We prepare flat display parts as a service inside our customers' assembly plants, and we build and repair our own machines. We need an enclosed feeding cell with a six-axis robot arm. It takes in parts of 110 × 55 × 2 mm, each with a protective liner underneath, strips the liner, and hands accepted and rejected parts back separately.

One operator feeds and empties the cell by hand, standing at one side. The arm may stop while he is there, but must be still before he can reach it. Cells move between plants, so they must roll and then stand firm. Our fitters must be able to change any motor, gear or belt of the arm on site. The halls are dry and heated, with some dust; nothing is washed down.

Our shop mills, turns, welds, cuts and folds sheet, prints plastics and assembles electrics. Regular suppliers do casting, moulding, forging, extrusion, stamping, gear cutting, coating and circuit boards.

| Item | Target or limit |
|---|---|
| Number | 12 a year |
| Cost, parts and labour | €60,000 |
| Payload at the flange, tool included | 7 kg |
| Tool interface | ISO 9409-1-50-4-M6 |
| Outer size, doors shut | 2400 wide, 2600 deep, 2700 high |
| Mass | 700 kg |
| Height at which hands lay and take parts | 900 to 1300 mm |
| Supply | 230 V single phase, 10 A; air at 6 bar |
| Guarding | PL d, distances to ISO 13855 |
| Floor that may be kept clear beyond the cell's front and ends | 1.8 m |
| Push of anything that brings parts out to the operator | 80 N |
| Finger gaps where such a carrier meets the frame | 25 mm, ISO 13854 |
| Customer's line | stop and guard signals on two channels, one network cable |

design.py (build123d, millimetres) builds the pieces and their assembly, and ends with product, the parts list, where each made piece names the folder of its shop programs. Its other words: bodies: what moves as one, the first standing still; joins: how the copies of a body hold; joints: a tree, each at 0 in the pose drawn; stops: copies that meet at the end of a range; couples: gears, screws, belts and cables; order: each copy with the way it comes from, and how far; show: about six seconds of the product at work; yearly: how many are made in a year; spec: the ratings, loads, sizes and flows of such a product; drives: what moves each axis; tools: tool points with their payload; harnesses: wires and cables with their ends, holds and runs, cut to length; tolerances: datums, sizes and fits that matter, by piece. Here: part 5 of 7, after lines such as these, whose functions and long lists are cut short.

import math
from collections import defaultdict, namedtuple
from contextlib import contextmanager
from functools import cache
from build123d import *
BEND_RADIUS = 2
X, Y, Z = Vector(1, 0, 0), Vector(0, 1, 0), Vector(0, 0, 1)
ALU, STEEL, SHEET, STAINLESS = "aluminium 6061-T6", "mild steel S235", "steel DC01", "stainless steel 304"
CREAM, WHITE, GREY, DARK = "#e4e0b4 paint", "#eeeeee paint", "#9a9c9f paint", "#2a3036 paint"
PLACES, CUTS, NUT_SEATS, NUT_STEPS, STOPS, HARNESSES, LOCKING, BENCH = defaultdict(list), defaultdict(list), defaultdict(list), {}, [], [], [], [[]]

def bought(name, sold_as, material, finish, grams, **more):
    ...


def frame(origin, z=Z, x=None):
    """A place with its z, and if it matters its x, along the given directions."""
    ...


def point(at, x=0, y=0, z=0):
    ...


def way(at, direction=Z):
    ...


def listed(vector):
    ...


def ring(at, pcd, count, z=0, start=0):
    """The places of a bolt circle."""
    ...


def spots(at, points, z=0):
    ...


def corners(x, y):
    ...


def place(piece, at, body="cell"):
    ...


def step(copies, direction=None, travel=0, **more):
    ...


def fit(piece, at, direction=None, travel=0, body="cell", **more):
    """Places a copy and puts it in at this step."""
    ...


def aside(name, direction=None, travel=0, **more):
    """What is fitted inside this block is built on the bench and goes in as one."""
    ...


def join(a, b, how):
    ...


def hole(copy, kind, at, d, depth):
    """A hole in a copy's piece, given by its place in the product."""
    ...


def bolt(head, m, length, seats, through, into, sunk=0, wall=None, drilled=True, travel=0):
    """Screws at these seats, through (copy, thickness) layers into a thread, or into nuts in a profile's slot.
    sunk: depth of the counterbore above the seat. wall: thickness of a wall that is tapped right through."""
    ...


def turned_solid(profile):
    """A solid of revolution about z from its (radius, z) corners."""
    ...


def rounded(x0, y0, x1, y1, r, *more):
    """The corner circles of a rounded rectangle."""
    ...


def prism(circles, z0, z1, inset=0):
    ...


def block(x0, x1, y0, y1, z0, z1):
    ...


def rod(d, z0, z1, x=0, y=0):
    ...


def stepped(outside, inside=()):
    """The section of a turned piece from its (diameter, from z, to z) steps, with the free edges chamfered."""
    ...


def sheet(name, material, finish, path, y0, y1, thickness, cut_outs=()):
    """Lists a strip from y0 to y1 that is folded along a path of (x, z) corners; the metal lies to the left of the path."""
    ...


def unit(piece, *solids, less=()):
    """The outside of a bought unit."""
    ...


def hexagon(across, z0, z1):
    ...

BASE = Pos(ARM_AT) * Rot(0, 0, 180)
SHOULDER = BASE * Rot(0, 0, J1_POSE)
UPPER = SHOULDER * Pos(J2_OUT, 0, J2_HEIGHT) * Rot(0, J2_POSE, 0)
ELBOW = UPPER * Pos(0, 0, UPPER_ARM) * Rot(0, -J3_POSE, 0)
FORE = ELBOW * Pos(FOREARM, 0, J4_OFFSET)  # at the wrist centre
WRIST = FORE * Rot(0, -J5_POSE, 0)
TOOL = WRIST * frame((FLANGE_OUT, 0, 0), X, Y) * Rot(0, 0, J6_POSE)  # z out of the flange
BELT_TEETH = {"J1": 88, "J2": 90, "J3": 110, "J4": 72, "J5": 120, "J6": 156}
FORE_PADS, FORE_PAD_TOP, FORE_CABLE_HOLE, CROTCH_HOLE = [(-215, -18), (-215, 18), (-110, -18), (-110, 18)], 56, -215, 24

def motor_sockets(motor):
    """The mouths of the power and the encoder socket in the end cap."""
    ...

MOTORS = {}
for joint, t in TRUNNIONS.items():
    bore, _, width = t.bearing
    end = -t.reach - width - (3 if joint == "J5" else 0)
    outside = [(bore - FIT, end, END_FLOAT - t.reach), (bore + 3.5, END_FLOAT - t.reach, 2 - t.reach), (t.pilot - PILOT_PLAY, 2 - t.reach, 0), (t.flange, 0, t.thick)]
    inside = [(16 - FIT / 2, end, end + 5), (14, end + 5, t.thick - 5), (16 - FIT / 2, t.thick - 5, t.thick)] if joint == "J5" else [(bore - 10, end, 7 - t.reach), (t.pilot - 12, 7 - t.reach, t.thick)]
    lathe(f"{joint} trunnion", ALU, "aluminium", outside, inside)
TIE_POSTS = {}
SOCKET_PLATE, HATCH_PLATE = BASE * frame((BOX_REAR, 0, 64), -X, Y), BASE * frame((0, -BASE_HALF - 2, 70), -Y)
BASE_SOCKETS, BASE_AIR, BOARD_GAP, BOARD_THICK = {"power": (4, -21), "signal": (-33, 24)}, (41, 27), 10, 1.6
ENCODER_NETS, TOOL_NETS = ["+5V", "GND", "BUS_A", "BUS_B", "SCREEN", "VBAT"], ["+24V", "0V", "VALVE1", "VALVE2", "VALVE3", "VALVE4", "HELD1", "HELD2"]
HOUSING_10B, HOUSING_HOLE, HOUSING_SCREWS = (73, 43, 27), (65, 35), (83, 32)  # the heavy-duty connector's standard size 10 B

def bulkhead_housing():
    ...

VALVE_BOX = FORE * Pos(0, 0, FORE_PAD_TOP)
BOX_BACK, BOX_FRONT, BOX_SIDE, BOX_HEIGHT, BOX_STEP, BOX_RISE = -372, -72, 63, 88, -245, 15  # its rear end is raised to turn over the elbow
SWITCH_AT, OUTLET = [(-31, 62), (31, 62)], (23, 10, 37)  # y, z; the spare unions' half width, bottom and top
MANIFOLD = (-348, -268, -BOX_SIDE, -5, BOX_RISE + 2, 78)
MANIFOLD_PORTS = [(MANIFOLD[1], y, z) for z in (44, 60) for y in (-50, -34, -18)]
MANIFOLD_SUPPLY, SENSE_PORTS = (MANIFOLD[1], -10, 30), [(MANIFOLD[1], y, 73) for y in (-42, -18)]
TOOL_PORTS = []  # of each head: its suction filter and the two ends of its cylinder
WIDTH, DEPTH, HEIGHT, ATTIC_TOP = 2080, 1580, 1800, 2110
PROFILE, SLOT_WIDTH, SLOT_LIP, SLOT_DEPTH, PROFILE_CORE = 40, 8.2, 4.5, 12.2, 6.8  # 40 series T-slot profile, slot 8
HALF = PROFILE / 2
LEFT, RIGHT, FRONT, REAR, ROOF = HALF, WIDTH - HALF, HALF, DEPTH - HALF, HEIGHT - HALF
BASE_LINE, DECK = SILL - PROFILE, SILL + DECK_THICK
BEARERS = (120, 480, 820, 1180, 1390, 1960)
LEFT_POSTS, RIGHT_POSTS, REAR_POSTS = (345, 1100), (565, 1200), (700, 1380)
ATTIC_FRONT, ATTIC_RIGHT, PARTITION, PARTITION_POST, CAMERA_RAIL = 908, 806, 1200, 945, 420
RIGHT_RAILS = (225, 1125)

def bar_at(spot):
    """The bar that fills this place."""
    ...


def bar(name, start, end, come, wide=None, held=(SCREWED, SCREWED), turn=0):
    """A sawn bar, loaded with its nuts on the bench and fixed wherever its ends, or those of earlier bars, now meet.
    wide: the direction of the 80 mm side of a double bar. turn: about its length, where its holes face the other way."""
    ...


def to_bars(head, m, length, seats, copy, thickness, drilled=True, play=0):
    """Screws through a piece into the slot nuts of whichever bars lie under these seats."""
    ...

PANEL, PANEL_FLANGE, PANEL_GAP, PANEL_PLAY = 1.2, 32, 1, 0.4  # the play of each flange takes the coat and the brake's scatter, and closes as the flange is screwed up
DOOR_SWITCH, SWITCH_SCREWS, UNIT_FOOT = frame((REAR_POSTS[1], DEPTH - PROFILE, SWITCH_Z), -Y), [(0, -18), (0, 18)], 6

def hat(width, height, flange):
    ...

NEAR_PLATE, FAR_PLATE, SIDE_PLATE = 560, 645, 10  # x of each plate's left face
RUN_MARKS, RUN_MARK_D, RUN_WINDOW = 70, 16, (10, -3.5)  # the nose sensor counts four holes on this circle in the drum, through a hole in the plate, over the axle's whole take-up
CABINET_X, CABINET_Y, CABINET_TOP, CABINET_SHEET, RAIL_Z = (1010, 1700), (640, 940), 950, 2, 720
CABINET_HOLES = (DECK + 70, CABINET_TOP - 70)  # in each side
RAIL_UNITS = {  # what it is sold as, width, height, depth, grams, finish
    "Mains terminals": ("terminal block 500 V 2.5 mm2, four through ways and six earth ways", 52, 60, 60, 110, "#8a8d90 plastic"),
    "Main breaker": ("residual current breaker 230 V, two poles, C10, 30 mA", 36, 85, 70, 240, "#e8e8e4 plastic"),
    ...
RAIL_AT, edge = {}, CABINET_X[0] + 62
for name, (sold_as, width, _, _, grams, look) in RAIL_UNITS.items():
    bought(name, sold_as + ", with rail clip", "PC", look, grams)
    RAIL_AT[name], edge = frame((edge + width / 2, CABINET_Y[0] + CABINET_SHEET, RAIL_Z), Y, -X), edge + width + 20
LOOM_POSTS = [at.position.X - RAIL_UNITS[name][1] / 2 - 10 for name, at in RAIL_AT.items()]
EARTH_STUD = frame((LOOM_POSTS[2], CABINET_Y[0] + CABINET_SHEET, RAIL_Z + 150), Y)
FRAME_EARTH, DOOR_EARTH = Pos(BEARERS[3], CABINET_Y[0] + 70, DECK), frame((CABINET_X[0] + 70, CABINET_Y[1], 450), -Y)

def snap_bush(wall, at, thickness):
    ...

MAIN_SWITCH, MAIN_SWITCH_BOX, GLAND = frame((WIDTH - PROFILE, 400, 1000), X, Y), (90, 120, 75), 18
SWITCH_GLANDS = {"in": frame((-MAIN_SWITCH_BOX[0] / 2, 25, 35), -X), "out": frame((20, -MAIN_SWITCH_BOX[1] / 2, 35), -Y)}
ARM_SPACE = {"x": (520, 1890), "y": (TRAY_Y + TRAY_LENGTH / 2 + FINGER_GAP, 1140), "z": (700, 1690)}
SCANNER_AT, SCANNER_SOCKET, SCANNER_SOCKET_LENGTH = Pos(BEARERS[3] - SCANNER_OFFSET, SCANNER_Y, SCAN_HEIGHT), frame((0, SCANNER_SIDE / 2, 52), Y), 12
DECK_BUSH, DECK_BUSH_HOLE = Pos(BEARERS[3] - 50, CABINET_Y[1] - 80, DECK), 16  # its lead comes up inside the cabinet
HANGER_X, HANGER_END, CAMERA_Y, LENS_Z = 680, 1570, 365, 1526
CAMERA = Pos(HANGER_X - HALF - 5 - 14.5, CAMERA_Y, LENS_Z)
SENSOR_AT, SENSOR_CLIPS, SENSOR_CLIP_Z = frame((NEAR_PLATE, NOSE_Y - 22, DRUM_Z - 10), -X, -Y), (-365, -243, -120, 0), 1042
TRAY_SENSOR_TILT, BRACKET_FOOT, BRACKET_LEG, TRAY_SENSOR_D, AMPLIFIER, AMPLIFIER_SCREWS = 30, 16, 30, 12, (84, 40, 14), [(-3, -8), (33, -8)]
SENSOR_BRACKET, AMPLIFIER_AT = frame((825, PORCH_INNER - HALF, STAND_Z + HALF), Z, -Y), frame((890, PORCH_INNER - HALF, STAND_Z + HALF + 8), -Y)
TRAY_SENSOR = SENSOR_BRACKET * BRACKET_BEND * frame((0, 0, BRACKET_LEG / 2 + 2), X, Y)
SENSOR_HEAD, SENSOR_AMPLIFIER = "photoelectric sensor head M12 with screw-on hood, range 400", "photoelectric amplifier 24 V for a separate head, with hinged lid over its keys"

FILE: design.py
bought("Sensor hood", SENSOR_HEAD, "PBT", "black plastic", 3, threads=[{"male": False, "d": TRAY_SENSOR_D, "pitch": 1, "from": [0, 0, 2], "to": [0, 0, 12]}])
bought("Sensor amplifier", SENSOR_AMPLIFIER, "PC", "white plastic", 55)
bought("Amplifier lid", SENSOR_AMPLIFIER, "PC", "#dfe25a plastic", 4)


def make_tray_sensor():
    return unit("Tray sensor", turned_solid([(0, -36), (5, -36), (7.5, -32), (7.5, 0), (TRAY_SENSOR_D / 2, 0), (TRAY_SENSOR_D / 2, 10), (0, 10)]), hexagon(17, -4, 0))


def make_sensor_hood():
    return unit("Sensor hood", turned_solid(stepped([(18, 2, 22)], [(TRAY_SENSOR_D, 2, 22)])))


def make_sensor_amplifier():
    length, height, depth = AMPLIFIER
    return unit("Sensor amplifier", prism(rounded(-length / 2, -height / 2, length / 2, height / 2, 3), 0, depth), less=[rod(11, UNIT_FOOT, depth, x, y) for x, y in AMPLIFIER_SCREWS])


def make_amplifier_lid():
    length, height, depth = AMPLIFIER
    return unit("Amplifier lid", prism(rounded(3 - length / 2, height / 2, -4, height / 2 + 8, 2), 0, depth))


def make_camera():
    return unit("Camera", rod(32, 0, 12), rod(29, 12, 34), block(-14.5, 14.5, -14.5, 14.5, 34, 90), less=[block(-6, 6, -3.5, 3.5, 77, 91)])


def make_nose_sensor():
    return unit("Nose sensor", prism(rounded(-13, -7, 13, 7, 2), 0, 10))


def make_cable_clip():
    return unit("Cable clip", block(-5, 5, 0, 16, 0, 2), rod(7, -5, 5).moved(frame((0, 0, 3.5), X)), less=[rod(4, -6, 6).moved(frame((0, 0, 3.5), X))])


def make_tie_mount():
    return unit("Tie mount", block(0, 28, -14, 14, 0, 2), block(7, 21, -3, 3, 2, 5), less=[block(10, 18, -4, 4, 2, 3.5)])


def make_slot_tie_holder():
    stem = turned_solid([(0, 0), (4, 0), (4, -SLOT_LIP), (4.6, -SLOT_LIP), (3.2, -9), (0, -9)])
    return unit("Slot tie holder", block(-6, 8, -6, 6, 0, 2), block(7, 21, -3, 3, 0, 5), stem, less=[block(10, 18, -4, 4, -1, 3), rod(5, -9, 0)])

def build_sensors(near):
    bar("Camera hanger", (HANGER_X, CAMERA_RAIL, HANGER_END), (HANGER_X, CAMERA_RAIL, HEIGHT - PROFILE), -Z, held=(None, X))
    at = frame((HANGER_X - HALF - 5, 0, 0), X, Y)
    with aside("camera", -X, 20):
        carrier = fit("Camera plate", at)
        camera = fit("Camera", CAMERA, -X, 10)
        bolt("Button", 3, 8, spots(at, [(CAMERA_Y, LENS_Z + z) for z in (48, 68)], 5), [(carrier, 5)], camera)
    to_bars("Button", 5, 16, [frame((HANGER_X - HALF - 5, CAMERA_RAIL, HANGER_END + z), -X) for z in (20, 56)], carrier, 5)
    sensor = fit("Nose sensor", SENSOR_AT, -X, 10)
    hole(near, "clear", SENSOR_AT * Pos(*RUN_WINDOW), 5, SIDE_PLATE)
    bolt("Cap", 3, 16, spots(SENSOR_AT, [(-8, -2), (0, -2)], 10), [(sensor, 10)], near, wall=SIDE_PLATE)
    for y in SENSOR_CLIPS:
        at = frame((NEAR_PLATE, y, SENSOR_CLIP_Z), -X, -Y)
        bolt("Button", 3, 8, [at * Pos(0, 10, 2)], [(fit("Cable clip", at, -X, 10), 2)], near, wall=SIDE_PLATE)
    with aside("tray sensor", -Y, 60):
        carrier = fit("Sensor bracket", SENSOR_BRACKET)
        hole(carrier, "clear", TRAY_SENSOR * Pos(0, 0, 2), TRAY_SENSOR_D + 0.5, 2)
        fit("Tray sensor", TRAY_SENSOR, -way(TRAY_SENSOR), 20)
        fit("Sensor hood", TRAY_SENSOR, way(TRAY_SENSOR), 20)
    to_bars("Button", 5, 12, [SENSOR_BRACKET * frame((2, 0, 0), X)], carrier, 2)
    amplifier, _ = step([place("Sensor amplifier", AMPLIFIER_AT), place("Amplifier lid", AMPLIFIER_AT)], -Y, 20)
    to_bars("Button", 5, 16, spots(AMPLIFIER_AT, AMPLIFIER_SCREWS, UNIT_FOOT), amplifier, UNIT_FOOT)


# On the roof: the arm's controller with its teach pendant, the camera's computer, the signal tower, and a filter fan under its vented cover
CONTROLLER, CONTROLLER_AT, TOWER_AT = (295, 490, 146), Vector(48, 1040, HEIGHT), Pos(520, 1150, ATTIC_TOP)
CONTROLLER_SOCKETS = {"power": (58, 42, HOUSING_10B[2]), "signal": (125, 45, 17), "mains": (165, 45, 17), "io": (205, 45, 17), "safety": (240, 45, 12), "net": (275, 45, 0),
                      "line": (145, 18, 0), "pendant": (255, 88, 12)}  # x and z on its front, and how far each stands out
CONTROLLER_BRACKETS, CONTROLLER_WINDOW, CONTROLLER_FAN = (117, 197), (109, 203, 87, 112), (38, 104, 34)
PENDANT, PENDANT_AT = (115, 290, 36), Pos(CONTROLLER_AT + Vector(178, 15, CONTROLLER[2]))
COMPUTER, COMPUTER_AT = (85, 270, 200), Pos(352, 1060, HEIGHT)
COMPUTER_PORTS = {"net": frame((46, 0, 85), -Y), "camera": frame((COMPUTER[0], 130, 70), X), "supply": frame((COMPUTER[0], 180, 110), X)}
ROOF_CABLE_HOLES = ((125, 770), (520, 1090))
TOWER = "signal tower 24 V, red, amber and green LED tiers, on a pole"
bought("Robot controller", "six-axis robot controller 230 V 0.4 kVA with servo drives, two-channel stop and guard inputs (category 3, PL d), two output contacts of the pendant's stop, teach pendant socket, two network ports, "
       "safety-rated axis limits, a safety-rated speed limit set to half speed for tools over 3 kg with their load, and a safety-rated space limit set to " + ", ".join(f"{axis} {low:g} to {high:g}" for axis, (low, high) in ARM_SPACE.items()), "steel", "#d4d6d6 paint", 17000)
bought("Teach pendant", "teach pendant with screen, emergency stop and enabling switch, 24 V", "ABS", "#26282c plastic", 960)
bought("Vision computer", "fanless industrial computer 24 V 40 W, with a network port and a powered camera port", "aluminium", "#1e2024 paint", 3600)
bought("Tower base", TOWER, "ABS", "#ecece6 plastic", 260)
TIERS = {"Tower green": "#1f9d6a plastic", "Tower amber": "#e8a21c plastic", "Tower red": "#c0281e plastic"}
for name, look in TIERS.items():
    bought(name, TOWER, "PC", look, 60)
ROOF_BOX_X, ROOF_BOX_Y, ROOF_BOX_HEIGHT, ROOF_BOX_OPENING = (1497, 1798), (-125, 400), 175, (0, 54, 33, 55)
VENT_D, VENT_PITCH, VENT_COLUMNS, VENT_ROWS = 12, 27, 19, range(33, 146, 28)
FAN_AT, FAN_SIDE, FAN_HEIGHT, FAN_BORE, FAN_SCREWS = Pos(sum(ROOF_BOX_X) / 2, 170, HEIGHT), 150, 75, 116, 62  # it blows filtered air down into the cell
bought("Filter fan", "filter fan 24 V 5 W, 100 m3/h, with filter mat and finger guard", "ABS", "#8a8d90 plastic", 520)
ROOF_BOX_WIDTH = ROOF_BOX_X[1] - ROOF_BOX_X[0]
sheet("Roof cover", SHEET, CREAM, hat(ROOF_BOX_WIDTH, ROOF_BOX_HEIGHT, 34), ROOF_BOX_Y[0], CAMERA_RAIL + 15, 1.5,
      [block(-ROOF_BOX_WIDTH / 2 - BEND_RADIUS, ROOF_BOX_WIDTH / 2 + BEND_RADIUS, ROOF_BOX_Y[1], 500, -1, 200)])
ROOF_BOX_INSIDE, ROOF_BOX_FLOOR = ROOF_BOX_WIDTH / 2 - 1.5, BEND_RADIUS + 2
sheet("Roof cover end", SHEET, CREAM, [(0, ROOF_BOX_HEIGHT - 1.5), (0, ROOF_BOX_FLOOR), (5 - ROOF_BOX_Y[0], ROOF_BOX_FLOOR)], -ROOF_BOX_INSIDE, ROOF_BOX_INSIDE, 1.5,  # its foot floors the overhang; the fan's lead leaves by the rear one's opening
      [block(-1, 3, *ROOF_BOX_OPENING), *(block(-1, 3, y - BEND_RADIUS, y + BEND_RADIUS, ROOF_BOX_HEIGHT - 1.5 - BEND_RADIUS, 200) for y in (-ROOF_BOX_INSIDE, ROOF_BOX_INSIDE))])


def controller_socket(name):
    x, z, _ = CONTROLLER_SOCKETS[name]
    return frame((x, 0, z), -Y)


def make_robot_controller():
    width, depth, height = CONTROLLER
    x0, x1, z0, z1 = CONTROLLER_WINDOW
    x, z, r = CONTROLLER_FAN
    front = Plane.XZ.location
    sockets = [bulkhead_housing().moved(controller_socket("power")), *((rod(23, 0, 17) - rod(19, 15, 17)).moved(controller_socket(name)) for name in ("signal", "mains", "io")),
               *((rod(12, 0, 12) - rod(9, 10, 12)).moved(controller_socket(name)) for name in ("safety", "pendant"))]
    brackets = [prism(rounded(a - 17, height - 31, a + 17, height + 10, 7), -3, 5).moved(front) for a in CONTROLLER_BRACKETS]
    guard = [(rod(2 * a, 0, 5, x, z) - rod(2 * a - 8, 0, 5, x, z)).moved(front) for a in (r, r - 10, r - 20)]
    lip = [block(45, 142, -10, 3, height + 14, height + 21), *(block(a, a + 6, 0, 3, height, height + 14) for a in (60, 92))]
    ribs = [block(a, a + 15, -1, 14, z0, z1) for a in range(x0, x1 - 10, 19)]
    eyes = [block(a - 9, a + 9, -6, 12, height - 25, height - 6) for a in CONTROLLER_BRACKETS]
    return unit("Robot controller", block(0, width, 0, depth, 10, height), *(rod(30, 0, 10, a, b) for a in (35, width - 35) for b in (60, depth - 60)), *brackets, *guard, *lip, *sockets,
                less=[*ribs, *eyes, *(block(-6, 6, -3.5, 3.5, -13, 1).moved(controller_socket(name)) for name in ("net", "line"))])


def make_teach_pendant():
    width, length, height = PENDANT
    head = prism([(20, 0, 8), (width - 8, 0, 8), (width - 8, height + 10, 8), (62, height + 2, 16), (38, height - 12, 6)], 0, 120).moved(Plane.XZ.location * Pos(0, 0, -120)) & block(0, width, 0, 120, 0, 100)
    keys = [block(x, x + 16, y, y + 14, height - 1, height + 1) for x in range(16, width - 20, 22) for y in range(150, length - 30, 36)]
    return unit("Teach pendant", prism(rounded(0, 0, width, length, 14), 0, height), head, *keys)


def make_vision_computer():
    width, depth, height = COMPUTER
    fins = [block(x, x + 5, 12, depth, height - 18, height) for x in range(8, width - 8, 12)]
    return unit("Vision computer", prism(rounded(0, 0, width, depth, 4), 0, height), less=[*fins, *(block(-6, 6, -3.5, 3.5, -13, 1).moved(COMPUTER_PORTS[name]) for name in ("net", "camera"))])


def make_filter_fan():
    half = FAN_SIDE / 2
    louvres = [block(8 - half, half - 8, y, y + 8, FAN_HEIGHT - 6, FAN_HEIGHT) for y in range(-60, 60, 16)]
    guard = [rod(d, 0, 4) - rod(d - 12, 0, 4) for d in range(FAN_BORE - 4, 30, -20)]
    return unit("Filter fan", prism(rounded(-half, -half, half, half, 6), 0, FAN_HEIGHT), less=[*louvres, *guard])


def make_tower_base():
    return unit("Tower base", turned_solid([(0, 0), (32, 0), (32, 13), (10, 20), (10, 70), (27, 85), (27, 186), (0, 186)]))


def make_tower_tier(piece):
    return unit(piece, turned_solid(stepped([(54, 0, 50)])))


def build_roof_units(pans):
    controller = fit("Robot controller", Pos(CONTROLLER_AT), path=[listed(Z * 10), listed(-Y * 700)])
    for pan, y in zip(pans[2:], (60, CONTROLLER[1] - 60)):
        bolt("Button", 6, 12, [frame(CONTROLLER_AT + Vector(x, y, -PANEL), -Z) for x in (35, CONTROLLER[0] - 35)], [(pan, PANEL)], controller)
    join(fit("Teach pendant", PENDANT_AT, path=[listed(Z * 30), listed(-Y * 500)]), controller, "rests")
    computer = fit("Vision computer", COMPUTER_AT, path=[listed(Z * 10), listed(-Y * 500)])
    for pan, y in zip(pans[2:], (40, COMPUTER[1] - 40)):
        bolt("Button", 6, 12, [COMPUTER_AT * frame((COMPUTER[0] / 2, y, -PANEL), -Z)], [(pan, PANEL)], computer)
    for pan, spot in zip(pans[1:], ROOF_CABLE_HOLES):
        snap_bush(pan, Pos(*spot, HEIGHT), PANEL)
    fan = fit("Filter fan", FAN_AT, Z, 10)
    hole(pans[0], "clear", FAN_AT, FAN_BORE, PANEL)
    bolt("Button", 4, 10, spots(FAN_AT * Rot(180, 0, 0), corners(FAN_SCREWS, FAN_SCREWS), PANEL), [(pans[0], PANEL)], fan)
    at = Pos(sum(ROOF_BOX_X) / 2, 0, HEIGHT)
    with aside("roof cover", Z, FAN_HEIGHT + 20):
        cover = fit("Roof cover", at)
        for y, inward in zip(ROOF_BOX_Y, (Y, -Y)):
            join(fit("Roof cover end", at * frame((0, y, 0), Z, inward), -inward, 140), cover, "weld")
    first = (sum(ROOF_BOX_Y) - VENT_PITCH * (VENT_COLUMNS - 1)) / 2
    for k in range(VENT_COLUMNS):
        for z in VENT_ROWS:
            hole(cover, "clear", frame((ROOF_BOX_X[0], first + k * VENT_PITCH, HEIGHT + z), -X), VENT_D, 1.5)
    to_bars("Button", 5, 12, [Pos(x, y, HEIGHT + 1.5) for x in (ROOF_BOX_X[0] - 22, ROOF_BOX_X[1] + 22) for y in (FRONT, CAMERA_RAIL)], cover, 1.5)


def build_tower(pan):
    base, *_ = step([place("Tower base", TOWER_AT), *(place(name, TOWER_AT * Pos(0, 0, 186 + 50 * k)) for k, name in enumerate(TIERS))], Z, 20)
    hole(pan, "clear", TOWER_AT, 12, PANEL)
    bolt("Button", 4, 10, ring(TOWER_AT * Rot(180, 0, 0), 40, 3, PANEL), [(pan, PANEL)], base)


# Slotted ducts: where each starts on its bar, the way it runs, the way it stands off the bar, its length, and its screws
DUCT_WIDTH, DUCT_HEIGHT, DUCT_PITCH = 40, 60, 20
DUCTS = {
    "Corner duct": ((WIDTH - PROFILE, FRONT, 1030), Z, -X, 660, (60, 600)),
    "Partition duct": ((PARTITION_POST, PARTITION - HALF, 960), Z, -Y, 730, (60, 670)),
    "Left duct": ((PROFILE, LEFT_POSTS[1] + HALF, 290), Z, X, 1340, (60, 1280)),
    "Roof duct": ((PARTITION_POST, 45, HEIGHT - PROFILE), Y, -Z, 1055, (CAMERA_RAIL - 45, ATTIC_FRONT - 45)),
    "Front duct": ((PARTITION_POST + 25, FRONT, HEIGHT - PROFILE), X, -Z, 990, (60, 930)),
}
for name, (*_, length, _) in DUCTS.items():
    sold_as = f"slotted wiring duct {DUCT_WIDTH} x {DUCT_HEIGHT} with snap-on lid, {length} long"
    bought(name, sold_as, "PVC", "#8a8d90 plastic", round(0.3 * length))
    bought(f"{name} lid", "lid of " + sold_as, "PVC", "#8a8d90 plastic", round(0.1 * length), flexible=True)


def make_duct(piece):
    length, half = DUCTS[piece][3], DUCT_WIDTH / 2
    slots = [block(x, x + 7, -half - 1, half + 1, 12, DUCT_HEIGHT) for x in range(10, length - 15, DUCT_PITCH)]
    return unit(piece, block(0, length, -half, half, 0, DUCT_HEIGHT - 1.5), less=[block(0, length, 1.5 - half, half - 1.5, 2, DUCT_HEIGHT), *slots,
                *(block(0, length, y, y + 0.6, DUCT_HEIGHT - 6.5, DUCT_HEIGHT - 4.5) for y in (-half, half - 0.6))])


def make_duct_lid(piece):
    length, half, top = DUCTS[piece][3], DUCT_WIDTH / 2, DUCT_HEIGHT
    return unit(f"{piece} lid", block(0, length, -half - 1.2, half + 1.2, top - 6, top), less=[block(0, length, -half, half, top - 4.5, top - 1.5), block(0, length, 0.5 - half, half - 0.5, 0, top - 4)])


def build_ducts():
    for name, (start, along, off, _, screws) in DUCTS.items():
        at = frame(start, off, along)
        to_bars("Button", 5, 12, spots(at, [(x, 0) for x in screws], 2), fit(name, at, off, 30), 2)


def close_ducts():
    for name, (start, along, off, *_) in DUCTS.items():
        join(fit(f"{name} lid", frame(start, off, along), off, 15), f"{name}-1", "snap")


# ================================================================ Wiring and air
# 230 V, 10 A: supply lead, main switch, mains terminals, main breaker, distribution block; from its bars the 24 V supply,
# the belt inverter (0.7 A to the gear motor) and the arm's controller (2 A).
# Earth goes to the cabinet, its door, the deck and frame, the controller, the arm's socket plate, and every motor.
# 24 V, 5 A: logic controller, safety controller, vision computer (1.7 A). The safety controller reads two channels each of both stop buttons, the pendant's stop (from the arm controller's contacts), the rear door, the line's stop and the line's guard.
# If one opens, it opens both channels of the arm controller's stop or guard input, both torque-off inputs of the inverter, the tape driver's supply (0.5 A) and the dump valve:
# the arm is braked, the belt and the tape stop and the trays lose their air, while the controller stays on and the cups keep their heads and their vacuum.
# It reads back the inverter and the valve's spool, hands a stop on to the line, and is reset only by the blue button, which starts nothing.
# It feeds the safety scanner (0.25 A) and reads both its outputs: with anyone in the field, both channels of the arm's guard input are open, so the arm stands while the belt is fed and the trays are emptied.
# They close again only if the blue button, from which the whole deck is in view, is pressed and the field then clears within 5 seconds.
# The logic controller reads the tray buttons, the cylinders' reed switches, the nose sensor and the tray sensor, and switches the tray valves, the tower, the fan (0.2 A), the tape driver and the inverter.
# The arm's controller feeds six motors (200 V, up to 3.5 A) and their brakes (24 V, 0.3 A each) by the power cable; the signal cable carries
# 5 V, 0.6 A and the bus for the encoder board, and 24 V, 0.3 A for the valve board, its four coils and two vacuum switches.
# The pendant, the vision computer and the line's network hang on the controller, and the camera on the computer's powered port.
# The bus is a twisted pair all the way, and every screen is joined through to the controller's earth.
# Air, 6 bar: service unit, then the tray valves behind their regulator, and through the arm the valves and ejectors of the two heads.
COLOURS = ("brown", "white", "blue", "black", "grey", "pink", "violet", "orange", "red", "green", "yellow", "turquoise")
MOTOR_WIRES = {600: ("AWG20", 3.5), 400: ("AWG22", 2.6), 150: ("AWG24", 1.5)}
WORLD = Pos()


def led(at, *points):
    return [listed(point(at, *p)) for p in points]


def end(copy, by, at, **more):
    return {"on": copy, "by": by, "at": listed(at.position), "out": listed(way(at)), "row": listed(way(at, X)), **more}


def fork(at, spot, along):
    return {"at": listed(point(at, *spot)), "along": listed(way(at, Vector(along).normalized()))}


def tie(copy, at, spot, along):
    return {"tie": copy, **fork(at, spot, along)}


def cable(kind, d, start, stop, nets, amps=0.1, colours=COLOURS):
    return {"kind": kind, "d": d, "from": start, "to": stop, "cores": [[net, str(k), str(k), colours[(k - 1) % len(colours)], amps] for k, net in enumerate(nets, 1)]}


def hose(d, start, stop):
    return {"kind": f"PU hose, {d} mm, clear", "d": d, "from": start, "to": stop}


def harness(name, ends, runs, holds=None, wires=(), cables=()):
    """Is laid after the last step so far; each end or hold of a run is followed by its free length from the cutting list."""
    lengths = iter(FREE_LENGTHS.get(name, ()))

    def measured(via):
        return [item for stop in via[:-1] for item in ([stop, next(lengths, 0)] if isinstance(stop, str) else [stop])] + via[-1:]

    runs = [{**run, "via": measured(run["via"])} if isinstance(run, dict) else measured(run) for run in runs]
    HARNESSES.append({"name": name, "after": BENCH[-1][-1]["put"][0], "ends": ends, "holds": holds or {}, "runs": runs, "wires": list(wires), "cables": list(cables)})


def socket_back(name, by, z, contacts, amps):
    """The contacts behind a socket in the base, at these places on a level."""
    at = SOCKET_PLATE * Pos(*BASE_SOCKETS[name], z) * Rot(180, 0, 0)
    return end(f"{name.title()} socket-1", by, at, after=f"{name.title()} socket-1", amps=amps, pins={str(k): listed((at * contact).position) for k, contact in enumerate(contacts, 1)})


POWER_NETS = [f"{joint}_{lead}" for joint in BELT_TEETH for lead in ("U", "V", "W", "BRAKE")] + ["BRAKE_0V", "PE"]
SIGNAL_NETS = ENCODER_NETS[:5] + TOOL_NETS


def wire_arm():
    post = TIE_POSTS
    crimps, cups = [Pos(6 * (k // 4 - 3), 6 * (k % 4 - 1.5)) for k in range(len(POWER_NETS))], ring(WORLD, 14, 11) + ring(WORLD, 6.5, 6)
    ends = {"power": socket_back("power", "ferrule", 3, crimps, 10), "signal": socket_back("signal", "solder", -3, cups, 7),
            "air": end("Air bulkhead-1", "fitting", SOCKET_PLATE * Pos(*BASE_AIR, -7) * Rot(180, 0, 0)), "bus": {"board": "Encoder board-1", "ref": "J1"},
            "splices": {"by": "splice", **fork(BASE, (-150, 45, 74), (1, 0, -0.3))},
            "valves": {"board": "Valve board-1", "ref": "J1"}, "manifold": end("Tool manifold-1", "fitting", VALVE_BOX * frame(MANIFOLD_SUPPLY, X))}
    holds = {"channel": tie(post["base"], BASE, (-115, 44, 66), X), "left": fork(BASE, (-72, 33, 65), (1, -0.1, 0)), "right": fork(BASE, (-86, -14, 70), Y),
             "board": fork(BASE, (-28, -8, 68), (-0.5, 1, 0)), "base": tie(post["base"], BASE, (-36, 32, 64), X), "J1": fork(BASE, (-72, 0, 34), Z),
             "shoulder": tie(post["shoulder"], SHOULDER, (-4, 101, 290), (0.5, 0, 0.85)), "J2": fork(SHOULDER, (-50, 104, 276), (0, -0.5, -1)),
             "J3": fork(UPPER, (0, 42, 132), (0, 0.15, 1)), "upper arm": tie(post["upper arm"], UPPER, (0.5, 97, 305), Z),
             "J4": fork(ELBOW, (-22, 32, 31), (-1, 0, 0.3)), "elbow": tie(post["elbow"], ELBOW, (-57, 31.5, 38.8), (-1, -0.1, 0.15)),
             "forearm": {**tie(post["forearm"], FORE, (-246, 0, -7.5), X), "after": "J4 guide tube-1"}, "J5": fork(FORE, (-165, 24, 33), X), "J6": fork(FORE, (-212, -20, -31), (1, -0.4, -0.3)),
             "box": fork(VALVE_BOX, (FORE_CABLE_HOLE - 2, 5, 10), Z)}
    runs = [["power", "splices", "channel", "left", "base"], ["air", *led(BASE, (-150, 46, 40), (-100, 50, 48)), "left"],
            ["signal", *led(BASE, (-160, -45, 48), (-105, -45, 62)), "right", *led(BASE, (-88, 16, 67)), "left"], ["board", *led(BASE, (-45, 8, 74), (-62, -10, 80), (-72, -34, 76)), "right"], ["bus", "board"],
            ["J1", *led(BASE, (-86, 18, 54)), "left"],
            ["base", *led(BASE, (-4, 28, 70), (8, 10, 100), (0, 0, 140), (0, 0, 205)), *led(SHOULDER, (-4, 18, 244), (-6, 60, 253), (-8, 92, 260)), "shoulder"],
            ["shoulder", *led(SHOULDER, (0, 108, 310), (-22, 108, 316), (-46, 108, 298)), "J2"],
            ["shoulder", *led(SHOULDER, (22, 108, 325), (44, 92, 341)), *led(UPPER, (0, 50, 0), (0, 26, 25), (0, 30, 80)), "J3", *led(UPPER, (0, 55, 195), (0, 76, 236), (0, 94, 270)), "upper arm"],
            ["upper arm", *led(UPPER, (0, 102, 370), (0, 92, 408), (0, 65, 420)), *led(ELBOW, (-6, 38, 8)), "J4", "elbow"],
            ["elbow", *led(ELBOW, (-75, 24, 42), (-81, 10, 44), (-68, 0, 45), (50, 0, 45), (170, 0, 45)), "forearm"],
            ["forearm", *led(FORE, (-226, 0, 0), (-218, 4, 25), (-217, 5, 48)), "box"], ["forearm", *led(FORE, (-224, 14, 2), (-208, 23, 27)), "J5"], ["forearm", "J6"],
            ["box", *led(VALVE_BOX, (-205, 4, 45), (-172, 10, 48)), "valves"], ["box", *led(VALVE_BOX, (-224, -4, 27), (-245, -9, 30)), "manifold"]]
    wires = [["BRAKE_0V", "power.25", "splices.1", "AWG22 PTFE white", 1.8], ["PE", "power.26", "splices.2", "AWG20 PTFE green-yellow"]]
    wires += [[net, f"signal.{k}", f"bus.{k}", f"AWG24 PTFE {COLOURS[k - 1]}", 0.6] for k, net in enumerate(ENCODER_NETS[:2], 1)]
    wires += [[net, f"signal.{k + 5}", f"valves.{k}", f"AWG26 PTFE {COLOURS[k + 3]}", 0.3 if k < 3 else 0.01] for k, net in enumerate(TOOL_NETS, 1)]
    pair = cable("3x0.08 screened twisted pair with drain wire", 2.2, "signal", "bus", ENCODER_NETS[:5], 0.02)
    cables = [hose(4, "air", "manifold"), {**pair, "cores": pair["cores"][2:]}]
    for k, (joint, (motor, at, parts)) in enumerate(MOTORS.items()):
        size, amps = MOTOR_WIRES[motor.watts]
        for word, plug, socket in zip(("motor", "encoder"), motor.plugs, motor_sockets(motor)):
            ends[f"{joint} {word}"] = end(parts[3], plug, at * socket)
            runs.append([joint, *(led(ELBOW, (5, 32, 31), (30, 34, 18)) if joint == "J4" else []), f"{joint} {word}"])
        ends[f"{joint} bus"] = {"board": "Encoder board-1", "ref": f"J{k + 2}", "keyed": "any socket will do: each encoder has its own address"}
        runs.append([f"{joint} bus", "board"])
        for n, colour in enumerate(("red", "white", "black", "yellow")):
            wires.append([POWER_NETS[4 * k + n], f"power.{4 * k + n + 1}", f"{joint} motor.{n + 1}", f"{size if n < 3 else 'AWG26'} PTFE {colour}", amps if n < 3 else 0.3])
        wires += [["BRAKE_0V", "splices.1", f"{joint} motor.5", "AWG26 PTFE white", 0.3], ["PE", "splices.2", f"{joint} motor.6", f"{size} PTFE green-yellow"]]
        cables.append(cable("6x0.08 screened robot cable, twisted pairs and drain wire", 2.2, f"{joint} bus", f"{joint} encoder", ENCODER_NETS))
    harness("Arm", ends, [{"via": run, "cover": "braid"} if run[0] in TIE_POSTS and run[-1] in TIE_POSTS else run for run in runs], holds, wires, cables)


def wire_valve_box():
    def leads(name, ref, copy, at, nets, *points):
        harness(name, {"board": {"board": "Valve board-1", "ref": ref, "keyed": "by label"}, "unit": end(copy, "lead", VALVE_BOX * at)}, [["board", *led(VALVE_BOX, *points), "unit"]],
                wires=[[net, f"board.{k}", f"unit.{k}", f"AWG26 {COLOURS[k - 1]}", 0.1] for k, net in enumerate(nets, 1)])

    leads("Valve leads", "J2", "Tool manifold-1", frame((-300, MANIFOLD[3], 55), Y), ["+24V", *(f"COIL{k}" for k in range(1, 5))], (-185, 48, 50), (-280, 35, 55))
    for k, ((y, z), port) in enumerate(zip(SWITCH_AT, SENSE_PORTS), 1):
        back, switch = BOX_FRONT - 24, f"Vacuum switch-{k}"
        leads(f"Vacuum switch lead {k}", f"J{5 - k}", switch, frame((back, y, z - 7), -X), ["+24V", "0V", f"HELD{3 - k}"], (-132, 0.5 * y + 12, 48))
        ends = {"port": end("Tool manifold-1", "fitting", VALVE_BOX * frame(port, X)), "switch": end(switch, "fitting", VALVE_BOX * frame((back, y, z + 7), -X))}
        harness(f"Vacuum switch hose {k}", ends, [["port", "switch"]], cables=[hose(3, "port", "switch")])


def wire_tool():
    """Two suction hoses and four thin ones for the cylinders go down into the forearm, out at its crotch and through the hollow wrist."""
    way_down = [*led(VALVE_BOX, (-185, -22, 45), (-195, -6, 22), (-211, -4, 4)), *led(FORE, (-205, -6, 36), (-170, -8, 31), (-110, -3, 29), (-88, 0, CROTCH_HOLE), (-62, 0, 32), (-42, 0, 66), (-18, 0, 70))]
    ends, runs = {}, [["box", *way_down, *led(WRIST, (-52, 0, 0), (-36, 0, 0), (60, 0, 0)), "tool"]]
    holds = {"box": fork(VALVE_BOX, (-215, -34, 52), X), "tool": tie(TIE_POSTS["tool"], TOOL, (0, -6.5, 33), Z)}
    for k, port in enumerate(MANIFOLD_PORTS):
        s, (copy, mouth) = 1 if k < 3 else -1, TOOL_PORTS[k]
        ends[f"valve {k + 1}"], ends[f"port {k + 1}"] = end("Tool manifold-1", "fitting", VALVE_BOX * frame(port, X)), end(copy, "fitting", mouth)
        points = [[(3, -12, 62), (10, -30, 72), (36, -36, 78), (60, -18, 90), (67, -2, 112)],
                  [(2, -3, 60), (5, 14, 66), (8, 32, 52), (20, 38, 34), (38, 35, 30), (44, 32, 42)],
                  [(3, -4, 66), (5, 14, 82), (12, 42, 84), (34, 54, 76), (52, 44, 68), (48, 33, 73)]][k % 3]
        runs += [[f"valve {k + 1}", "box"], ["tool", *led(TOOL, *((s * a, b, c) for a, b, c in points)), f"port {k + 1}"]]
    harness("Tool hoses", ends, runs, holds, cables=[hose(3 if k % 3 == 1 else 2, f"valve {k}", f"port {k}") for k in range(1, 7)])


def terminals(name, side, x=0, row=0):
    """A row of screw terminals on top of (1) or under (-1) a unit in the cabinet; x is counted to the right."""
    _, _, height, depth, *_ = RAIL_UNITS[name]
    return end(f"{name}-1", "ferrule", RAIL_AT[name] * frame((-x, side * height / 2, 0.5 * depth - 13 * row), Y * side, -X), pitch=5, fitted_in_place=True)


def at_controller(name, plug):
    return end("Robot controller-1", plug, Pos(CONTROLLER_AT) * controller_socket(name) * Pos(0, 0, CONTROLLER_SOCKETS[name][2]))


def at_computer(name, plug):
    return end("Vision computer-1", plug, COMPUTER_AT * COMPUTER_PORTS[name])


def network(start, stop, amps=0.01):
    return {"kind": "Cat6", "d": 5.5, "from": start, "to": stop, "amps": amps}


def into_cabinet(dy, dz, z=CABINET_HOLES[1]):
    """Through a bush in the cabinet's left side, so far off its middle."""
    return [(x, sum(CABINET_Y) / 2 + dy, z + dz) for x in (CABINET_X[0] - 25, CABINET_X[0] + 25)]


def mount(spot, off, along, bundle, carrier="Deck-1"):
    """Snaps a tie holder into the bar at this place, or sticks a mount on the plate there, and gives the hold of a bundle so thick that lies on it."""
    at = frame(spot, off, along)
    bar_there = bar_at(point(at, z=-1))
    copy = fit("Slot tie holder" if bar_there else "Tie mount", at, off, 12)
    join(copy, bar_there or carrier, "snap" if bar_there else "glue")
    return tie(copy, at, (14, 0, 5 + bundle / 2), X)


def lead(name, start, stop, laid, *stops):
    """A cable or hose of its own, from end a to end b by these points and holds."""
    holds = {f"tie {k}": hold for k, hold in enumerate((s for s in stops if isinstance(s, dict)), 1)}
    names = iter(holds)
    harness(name, {"a": start, "b": stop}, [["a", *(next(names) if isinstance(s, dict) else list(s) for s in stops), "b"]], holds, cables=[laid])


MAINS = ("brown", "blue", "green-yellow")


def wire_cabinet():
    ends = {"line": terminals("Mains terminals", 1, -18), "load": terminals("Mains terminals", 1, 4), "earth": terminals("Mains terminals", 1, 4, 1),
            "breaker in": terminals("Main breaker", 1), "breaker out": terminals("Main breaker", -1), "live bar": terminals("Distribution block", 1), "neutral bar": terminals("Distribution block", 1, 0, 1),
            "inverter": terminals("Belt inverter", 1, -18), "run": terminals("Belt inverter", 1, 16), "torque off": terminals("Belt inverter", 1, 10, 1), "supply in": terminals("Power supply", -1),
            "supply out": terminals("Power supply", 1), "safety": terminals("Safety controller", 1, -10, 2), "logic": terminals("Logic controller", 1, -55),
            "stud": end("Cabinet body-1", "ring M5", EARTH_STUD * frame((0, 0, 0), -X, Z))}
    holds, runs, y = {}, [], CABINET_Y[0] + 42
    for side, z, names in ((1, RAIL_Z + 100, [n for n, e in ends.items() if e["out"][2] >= 0]), (-1, RAIL_Z - 100, [n for n, e in ends.items() if e["out"][2] < 0])):
        stations = {}
        for name in names:  # a tie before each unit, on the loom above and the one below them
            post = min(range(len(LOOM_POSTS)), key=lambda k: abs(LOOM_POSTS[k] + 30 - ends[name]["at"][0]))
            stations.setdefault(post, []).append(name)
        for post in sorted({0, *stations}):
            holds[f"tie {side * (post + 1)}"] = tie(TIE_POSTS[f"loom {post} {side}"], WORLD, (LOOM_POSTS[post], y, z + side * 7), X)
            runs += [[f"tie {side * (post + 1)}", name] for name in stations.get(post, [])]
        trunk = [f"tie {side * (post + 1)}" for post in sorted({0, *stations})]
        runs += [[a, b] for a, b in zip(trunk, trunk[1:])]
    runs.append({"via": ["tie 1", *led(WORLD, (LOOM_POSTS[0] - 22, y, RAIL_Z + 70), (LOOM_POSTS[0] - 22, y, RAIL_Z - 70)), "tie -1"], "cover": "ties"})
    live, neutral, earth, plus, minus = "1.5 mm2 brown", "1.5 mm2 blue", "1.5 mm2 green-yellow", "0.75 mm2 red", "0.75 mm2 white"
    wires = [["L", "line.1", "breaker in.1", live, 4], ["N", "line.2", "breaker in.2", neutral, 4], ["L1", "breaker out.1", "live bar.1", live, 4], ["N1", "breaker out.2", "neutral bar.1", neutral, 4]]
    for way_out, (user, amps) in enumerate((("load", 2), ("inverter", 1), ("supply in", 1)), 2):
        wires += [["L1", f"live bar.{way_out}", f"{user}.1", live, amps], ["N1", f"neutral bar.{way_out}", f"{user}.2", neutral, amps]]
    wires += [["PE", "earth.1", "stud.1", earth], ["PE", "earth.2", "inverter.3", earth], ["PE", "earth.3", "supply in.3", earth],
              ["+24V", "supply out.1", "logic.1", plus, 2], ["0V", "supply out.2", "logic.2", minus, 2], ["+24V", "supply out.3", "safety.1", plus, 0.65], ["0V", "supply out.4", "safety.2", minus, 0.65],
              ["READY", "safety.3", "logic.3", plus, 0.01], ["RUN", "logic.4", "run.1", plus, 0.01], ["0V", "logic.5", "run.2", minus, 0.01]]
    wires += [[net, f"safety.{k + 3}", f"torque off.{k}", plus, 0.02] for k, net in enumerate(("TORQUE1", "TORQUE2", "TORQUE_IS_OFF"), 1)]
    harness("Cabinet", ends, runs, holds, wires)


def wire_earth(washer):
    ends = {"earth": terminals("Mains terminals", -1, 0, 1), "frame": end(washer, "ring M5", FRAME_EARTH * frame((0, 0, 0.6), -X, Z)), "door": end("Earth tab-1", "spade 6.3", DOOR_EARTH * Pos(0, 0, 5))}
    x, y = CABINET_X[0] + 93, CABINET_Y[0] + 17
    runs = [["earth", "post"], ["post", *led(WORLD, (x + 3, y + 25, 300), (x + 20, y + 50, DECK + 25)), "frame"], ["post", *led(WORLD, (x - 5, y + 50, 400), (x - 20, y + 170, 390)), "door"]]
    harness("Earth straps", ends, runs, {"post": tie(TIE_POSTS["earth"], WORLD, (x, y, 480), -Z)}, [["PE", f"earth.{k}", f"{to}.1", "2.5 mm2 green-yellow"] for k, to in enumerate(("frame", "door"), 1)])


def wire_scanner():
    """Along the bearer, above the scan plane, and up through the deck into the cabinet."""
    side, (x, y, _) = BEARERS[3] - HALF, DECK_BUSH.position
    lead("Scanner cable", end("Safety scanner-1", "M12 5", SCANNER_AT * SCANNER_SOCKET * Pos(0, 0, SCANNER_SOCKET_LENGTH)), terminals("Safety controller", -1, 0, -1),
         cable("5x0.25 screened cable", 5.7, "a", "b", ["+24V", "FIELD1", "0V", "FIELD2", "SCREEN"], 0.25),
         *(mount((side, along, BASE_LINE - HALF), -X, Y, 5.7) for along in (560, 720)), (x + 4, y - 45, 128), (x, y - 4, 165), (x + 2, y, DECK + 25), (x + 50, y + 8, DECK + 60),
         mount((x + 150, y + 10, DECK), Z, X, 5.7), (1390, 865, 250), (1425, 820, 460), (1430, 740, 590))

def wire_arm_cables():
    """From the controller down the left duct, and in a conduit over the deck to the arm's base; the line's network goes on under the left and front covers, to the trimmed opening."""
    ends = {"line": at_controller("line", "RJ45"), "network": {"by": "open", "at": [1090, 125, DECK + 3], "out": [-0.6, 0.8, 0]}}
    for name, plug, mouth, amps in (("power", "heavy-duty 42", HOUSING_10B[2], 10), ("signal", "M23 17", 20, 7)):
        ends[name] = {**at_controller(name, plug), "amps": amps, "fitted_in_place": name == "power"}  # the hood goes on after its cable is through the roof
        ends[f"base {name}"] = end(f"{name.title()} socket-1", plug, SOCKET_PLATE * Pos(*BASE_SOCKETS[name], 3 + mouth), amps=amps)
    x, y = ROOF_CABLE_HOLES[0]
    low, duct = DECK + 20, LEFT_POSTS[1] + HALF
    holds = {"roof": fork(WORLD, (x, y, HEIGHT - 10), (0, 0.1, -1)), "top": fork(WORLD, (70, duct, 1610), -Z), "bottom": fork(WORLD, (70, duct, 310), -Z), "riser": fork(WORLD, (1545, 300, 430), Z),
             "deck 1": mount((82, 900, DECK), Z, -Y, 31), "deck 2": mount((92, 640, DECK), Z, Vector(0.25, -1).normalized(), 31), "deck 3": mount((420, 490, DECK), Z, X, 31), "deck 4": mount((1425, 552, DECK), Z, X, 31),
             "left cover": mount((242, 760, DECK), Z, -Y, 5.5), "slope": mount((242, 400, DECK), Z, -Y, 5.5), "front cover": mount((420, 187, DECK), Z, X, 5.5)}
    runs = [[name, *led(WORLD, (ends[name]["at"][0], y + 95, HEIGHT + 68), (x + side, y + 20, HEIGHT + 45)), "roof"] for name, side in (("power", -10), ("signal", 10))]
    runs += [{"via": ["roof", *led(WORLD, (x - 6, y + 40, 1712), (100, duct - 190, 1695), (76, duct - 75, 1725), (70, duct - 8, 1685)), "top"], "cover": "sleeve"},
             {"via": ["top", "bottom"], "in": "Left duct-1"},
             {"via": ["bottom", *led(WORLD, (74, duct - 25, 232), (80, 1000, low)), "deck 1", "deck 2", *led(WORLD, (170, 510, low)), "deck 3",
                      *led(WORLD, (1120, 490, low), (1210, 540, low)), "deck 4", *led(WORLD, (1510, 530, low), (1548, 450, low), (1545, 335, 235)), "riser"], "cover": "conduit 23"},
             ["riser", *led(WORLD, (1546, 275, 560), (1590, 235, 640), (1650, 290, 665), (1622, 350, 665)), "base power"],
             ["riser", *led(WORLD, (1552, 305, 550), (1610, 300, 595), (1675, 345, 610), (1630, 398, 620)), "base signal"],
             ["line", *led(WORLD, (190, 930, HEIGHT + 14), (165, 850, HEIGHT + 30), (x + 14, y + 8, HEIGHT + 28)), "roof"], ["bottom", *led(WORLD, (100, duct - 10, 240), (190, 1000, DECK + 8)), "left cover"],
             ["left cover", *led(WORLD, (242, 600, DECK + 22), (242, 505, DECK + 46), (242, 440, DECK + 20)), "slope"],
             ["slope", *led(WORLD, (255, 300, DECK + 7), (299, 250, DECK + 7), (335, 203, DECK + 7)), "front cover"], ["front cover", *led(WORLD, (960, 187, DECK + 3)), "network"]]
    power = cable("26x0.5 screened cable", 12, "power", "base power", POWER_NETS, 1)
    for core in power["cores"][:-2]:
        core[4] = 0.3 if "BRAKE" in core[0] else MOTOR_WIRES[MOTORS[core[0][:2]][0].watts][1]
    power["cores"][-2][4], power["cores"][-1][3:] = 1.8, ["green-yellow", 0]
    signal = cable("13x0.34 screened cable, twisted pairs and drain wire", 8.5, "signal", "base signal", SIGNAL_NETS, 0.6, ("brown 0.75 mm2", "white 0.75 mm2", *COLOURS[2:]))
    harness("Arm cables", ends, runs, holds, cables=[power, signal, network("line", "network")])


def channels(*names):
    """Out and back for both channels of each safety contact."""
    return [f"{name}{channel}{back}" for name in names for channel in (1, 2) for back in ("", "_BACK")]


def wire_roof():
    """From the cabinet up the partition's duct: to the controller, the computer, the tower and the fan, and to the line's guard and the next machine, whose leads lie loose on the roof."""
    (x, y), duct, under = ROOF_CABLE_HOLES[1], PARTITION - 50, HEIGHT - PROFILE
    ends = {"mains": at_controller("mains", "M23 3"), "io": at_controller("io", "M23 12"), "stops": at_controller("safety", "M12 12"),
            "tower": end("Tower base-1", "screw", TOWER_AT * Rot(180, 0, 0), pitch=2.5, fitted_in_place=True),
            "guard": {"by": "open", "at": [760, 230, HEIGHT + 5], "out": [1, 0, 0]}, "line": {"by": "open", "at": [1050, 200, HEIGHT + 5], "out": [0, -1, 0]},
            "load": terminals("Mains terminals", -1, 9), "arm stops": terminals("Safety controller", 1, 0, 1), "guard io": terminals("Safety controller", 1),
            "arm io": terminals("Logic controller", 1, 5), "lamps": terminals("Logic controller", 1, 45), "line io": terminals("Logic controller", 1, -20, 1),
            "computer": at_computer("supply", "pluggable 5.08 2"), "computer supply": terminals("Power supply", 1, 0, 1),
            "fan": end("Filter fan-1", "lead", FAN_AT * frame((27, FAN_SIDE / 2, 44), Y)), "fan on": terminals("Logic controller", 1, 30, 1)}
    holds = {"attic": fork(WORLD, (x + 5, y, HEIGHT - 8), (0.2, 0, -1)), "top": fork(WORLD, (PARTITION_POST, duct, 1660), -Z), "bottom": fork(WORLD, (PARTITION_POST, duct, 980), -Z),
             "front": fork(WORLD, (PARTITION_POST, 70, under - 30), Y),
             "cabinet": tie(TIE_POSTS["roof"], WORLD, (CABINET_X[0] + 40, 790, CABINET_HOLES[1]), X), "safety": fork(WORLD, (1340, 750, 895), X), "logic": fork(WORLD, (1458, 740, 895), X),
             "fan 1": mount((1380, CAMERA_RAIL, HEIGHT), Z, -X, 4), "fan 2": mount((1090, CAMERA_RAIL, HEIGHT), Z, -X, 4)}
    runs = [["mains", *led(WORLD, (218, 915, 1845), (290, 865, 1850), (440, 920, 1865), (x - 10, y - 50, 1865)), "attic"],
            ["io", *led(WORLD, (260, 920, 1850), (325, 890, 1870), (430, 945, 1890), (x, y - 45, 1880)), "attic"],
            ["stops", *led(WORLD, (294, 950, 1852), (345, 925, 1885), (435, 975, 1910), (x + 8, y - 35, 1890)), "attic"], ["tower", "attic"],
            {"via": ["attic", *led(WORLD, (x + 70, y + 20, 1740), (850, duct, 1765), (925, duct, 1745)), "top"], "cover": "sleeve"},
            {"via": ["top", "bottom"], "in": "Partition duct-1"}, {"via": ["front", *led(WORLD, (PARTITION_POST, 1090, under - 30)), "top"], "in": "Roof duct-1", "cover": "sleeve"},
            {"via": ["bottom", *led(WORLD, (PARTITION_POST, duct - 40, 900), (930, 900, 880), (950, 805, 880), *into_cabinet(0, 0)[:1]), "cabinet"], "cover": "sleeve"},
            ["cabinet", *led(WORLD, (1120, 785, 800), (1115, 760, 640), (1108, 700, 615)), "load"],
            {"via": ["cabinet", "safety"], "cover": "ties"}, ["safety", "arm stops"], ["safety", "guard io"], ["safety", "logic"], ["logic", "arm io"], ["logic", "lamps"], ["logic", "line io"],
            ["guard", *led(WORLD, (850, 210, 1808), (915, 100, 1815), (940, -15, 1815), (942, -48, 1770), (938, -10, 1726)), "front"],
            ["line", *led(WORLD, (1040, 0, 1808), (1020, -120, 1745), (1060, -300, 1660), (1200, -470, 1690), (1340, -570, 1790), (1400, -635, 1812), (1490, -700, 1780), (1470, -700, 1640), (1330, -690, 1585),
                          (1210, -685, 1680), (1140, -678, 1790), (1060, -635, 1812), (1015, -565, 1780), (1000, -400, 1725), (985, -200, 1735), (955, -60, 1715)), "front"],
            ["computer", *led(WORLD, (530, 1235, 1910), (560, 1170, 1890), (x + 14, y + 16, 1850)), "attic"], ["safety", "computer supply"], ["logic", "fan on"],
            ["fan", *led(WORLD, (1674, 400, 1844), (1630, 462, 1835), (1490, 460, 1815)), "fan 1", "fan 2", *led(WORLD, (985, 370, 1805), (950, 120, 1812), (950, -15, 1822), (952, -56, 1770), (946, -14, 1718)), "front"]]
    harness("Roof", ends, runs, holds, cables=[
        cable("3x1.5 cable", 7.1, "mains", "load", ["L1", "N1", "PE"], 2, MAINS), cable("12x0.14 cable", 6, "stops", "arm stops", channels("ARM_STOP", "ARM_GUARD", "PENDANT_STOP_OUT")),
        cable("8x0.25 screened cable", 6.5, "io", "arm io", ["+24V", "0V", "START", "FEED", "LEFT_IN", "RIGHT_IN", "DONE", "FAULT"]), cable("4x0.25 cable", 4.5, "tower", "lamps", ["0V", "GREEN", "AMBER", "RED"]),
        cable("6x0.5 screened cable", 8, "line", "line io", ["+24V", "0V", "LINE_READY", "LINE_CALL", "CELL_READY", "CELL_FAULT"]),
        cable("12x0.25 cable", 7.4, "guard", "guard io", channels("GUARD", "LINE_STOP", "CELL_STOP")),
        cable("2x0.75 cable", 5.4, "computer", "computer supply", ["+24V", "0V"], 1.7), cable("2x0.25 cable", 4, "fan", "fan on", ["FAN", "0V"], 0.2)])
    lead("Patch lead", at_controller("net", "RJ45"), at_computer("net", "RJ45"), network("a", "b"), (326, 975, 1846), (360, 950, 1860), (396, 990, 1883))
    # The pendant's lead reaches the operator's place; its spare length lies coiled behind it on the controller
    coil = [(124 - r * math.cos(a), 400 + r * math.sin(a), CONTROLLER[2] + 48 - 1.2 * a) for a, r in ((k * math.pi / 4, 76 + 0.2 * k) for k in range(46))]
    lead("Pendant cable", end("Teach pendant-1", "lead", PENDANT_AT * frame((0, 50, 18), -X)), at_controller("pendant", "M12 12"),
         cable("12x0.14 cable", 8, "a", "b", ["+24V", "0V", "PENDANT_A", "PENDANT_B", *channels("PENDANT_STOP", "ENABLE")], 0.3),
         (165, 1125, 1962), (120, 1240, 1970), *led(Pos(CONTROLLER_AT), *coil), (135, 1280, 1951), (85, 1150, 1951), (68, 1050, 1958), (58, 1005, 1920), (90, 1005, 1880), (170, 1010, 1884), (230, 975, 1886), (275, 935, 1905), (303, 965, 1890))
    lead("Camera cable", at_computer("camera", "RJ45"), end("Camera-1", "RJ45", CAMERA * Pos(0, 0, 90)), network("a", "b", 0.2),
         (520, 1186, 1870), (530, 1135, 1860), (x - 12, y + 6, HEIGHT + 25), (x - 12, y - 8, HEIGHT - 30), (545, 1000, 1745),
         mount((600, ATTIC_FRONT, under), -Z, -Y, 5.5), mount((635, CAMERA_RAIL, under), -Z, -Y, 5.5), (640, 368, 1715))


def wire_supply():
    """The supply lead lies coiled on the roof, and comes down the front and corner ducts to the main switch."""
    gland = {name: end("Main switch-1", "lead", MAIN_SWITCH * at * Pos(0, 0, GLAND)) for name, at in SWITCH_GLANDS.items()}
    under, duct = HEIGHT - PROFILE - 30, WIDTH - PROFILE - 30
    coil = [(565 + r * math.cos(a), 135 - r * math.sin(a), HEIGHT + 4 + 1.3 * a) for a, r in ((k * math.pi / 4, 115 - 0.4 * k) for k in range(2, 38))]
    holds = {"roof": mount((800, FRONT, HEIGHT), Z, X, 8.1), "front": fork(WORLD, (1010, FRONT, under), X), "corner": fork(WORLD, (1930, FRONT, under), X),
             "top": fork(WORLD, (duct, FRONT, 1660), -Z), "bottom": fork(WORLD, (duct, FRONT, 1050), -Z), "rail": mount((RIGHT, 215, RIGHT_RAILS[1] - HALF), -Z, Y, 8.1)}
    runs = [["open", *led(WORLD, (600, 125, 1890), (500, 110, 1890), *coil[:1:-1], (700, 20, 1808)), "roof"],
            {"via": ["roof", *led(WORLD, (900, 20, 1828), (965, -12, 1822), (975, -42, 1775), (958, -15, 1742), (972, 16, 1734)), "front"], "cover": "sleeve"},
            {"via": ["front", "corner"], "in": "Front duct-1"}, {"via": ["corner", *led(WORLD, (1990, FRONT, 1720)), "top"], "cover": "sleeve"}, {"via": ["top", "bottom"], "in": "Corner duct-1"},
            {"via": ["bottom", *led(WORLD, (2014, 35, 975), (2035, 90, 960), (2055, 135, 1020), (RIGHT, 175, 1085)), "rail"], "cover": "sleeve"}, ["rail", "switch"]]
    harness("Supply lead", {"open": {"by": "open", "at": [660, 70, HEIGHT + 58], "out": [-0.6, 0.8, 0]}, "switch": gland["in"]}, runs, holds,
            cables=[cable("3x1.5 cable", 7.1, "open", "switch", ["L0", "N0", "PE"], 4, MAINS)])
    y, z = sum(CABINET_Y) / 2, CABINET_HOLES[1]
    lead("Feed cable", gland["out"], terminals("Mains terminals", -1, -13), cable("3x1.5 cable", 7.1, "a", "b", ["L", "N", "PE"], 4, MAINS), (2066, 440, 865), (2035, 500, 850),
         mount((WIDTH - PROFILE, RIGHT_POSTS[0], 850), -X, Y, 7.1), (1960, 690, 865), (1800, 780, z), (CABINET_X[1] + 25, y, z), tie(TIE_POSTS["feed"], WORLD, (CABINET_X[1] - 40, y, z), -X),
         (1560, 830, 850), (1250, 850, 720), (1110, 790, 610), (1085, 700, 595))
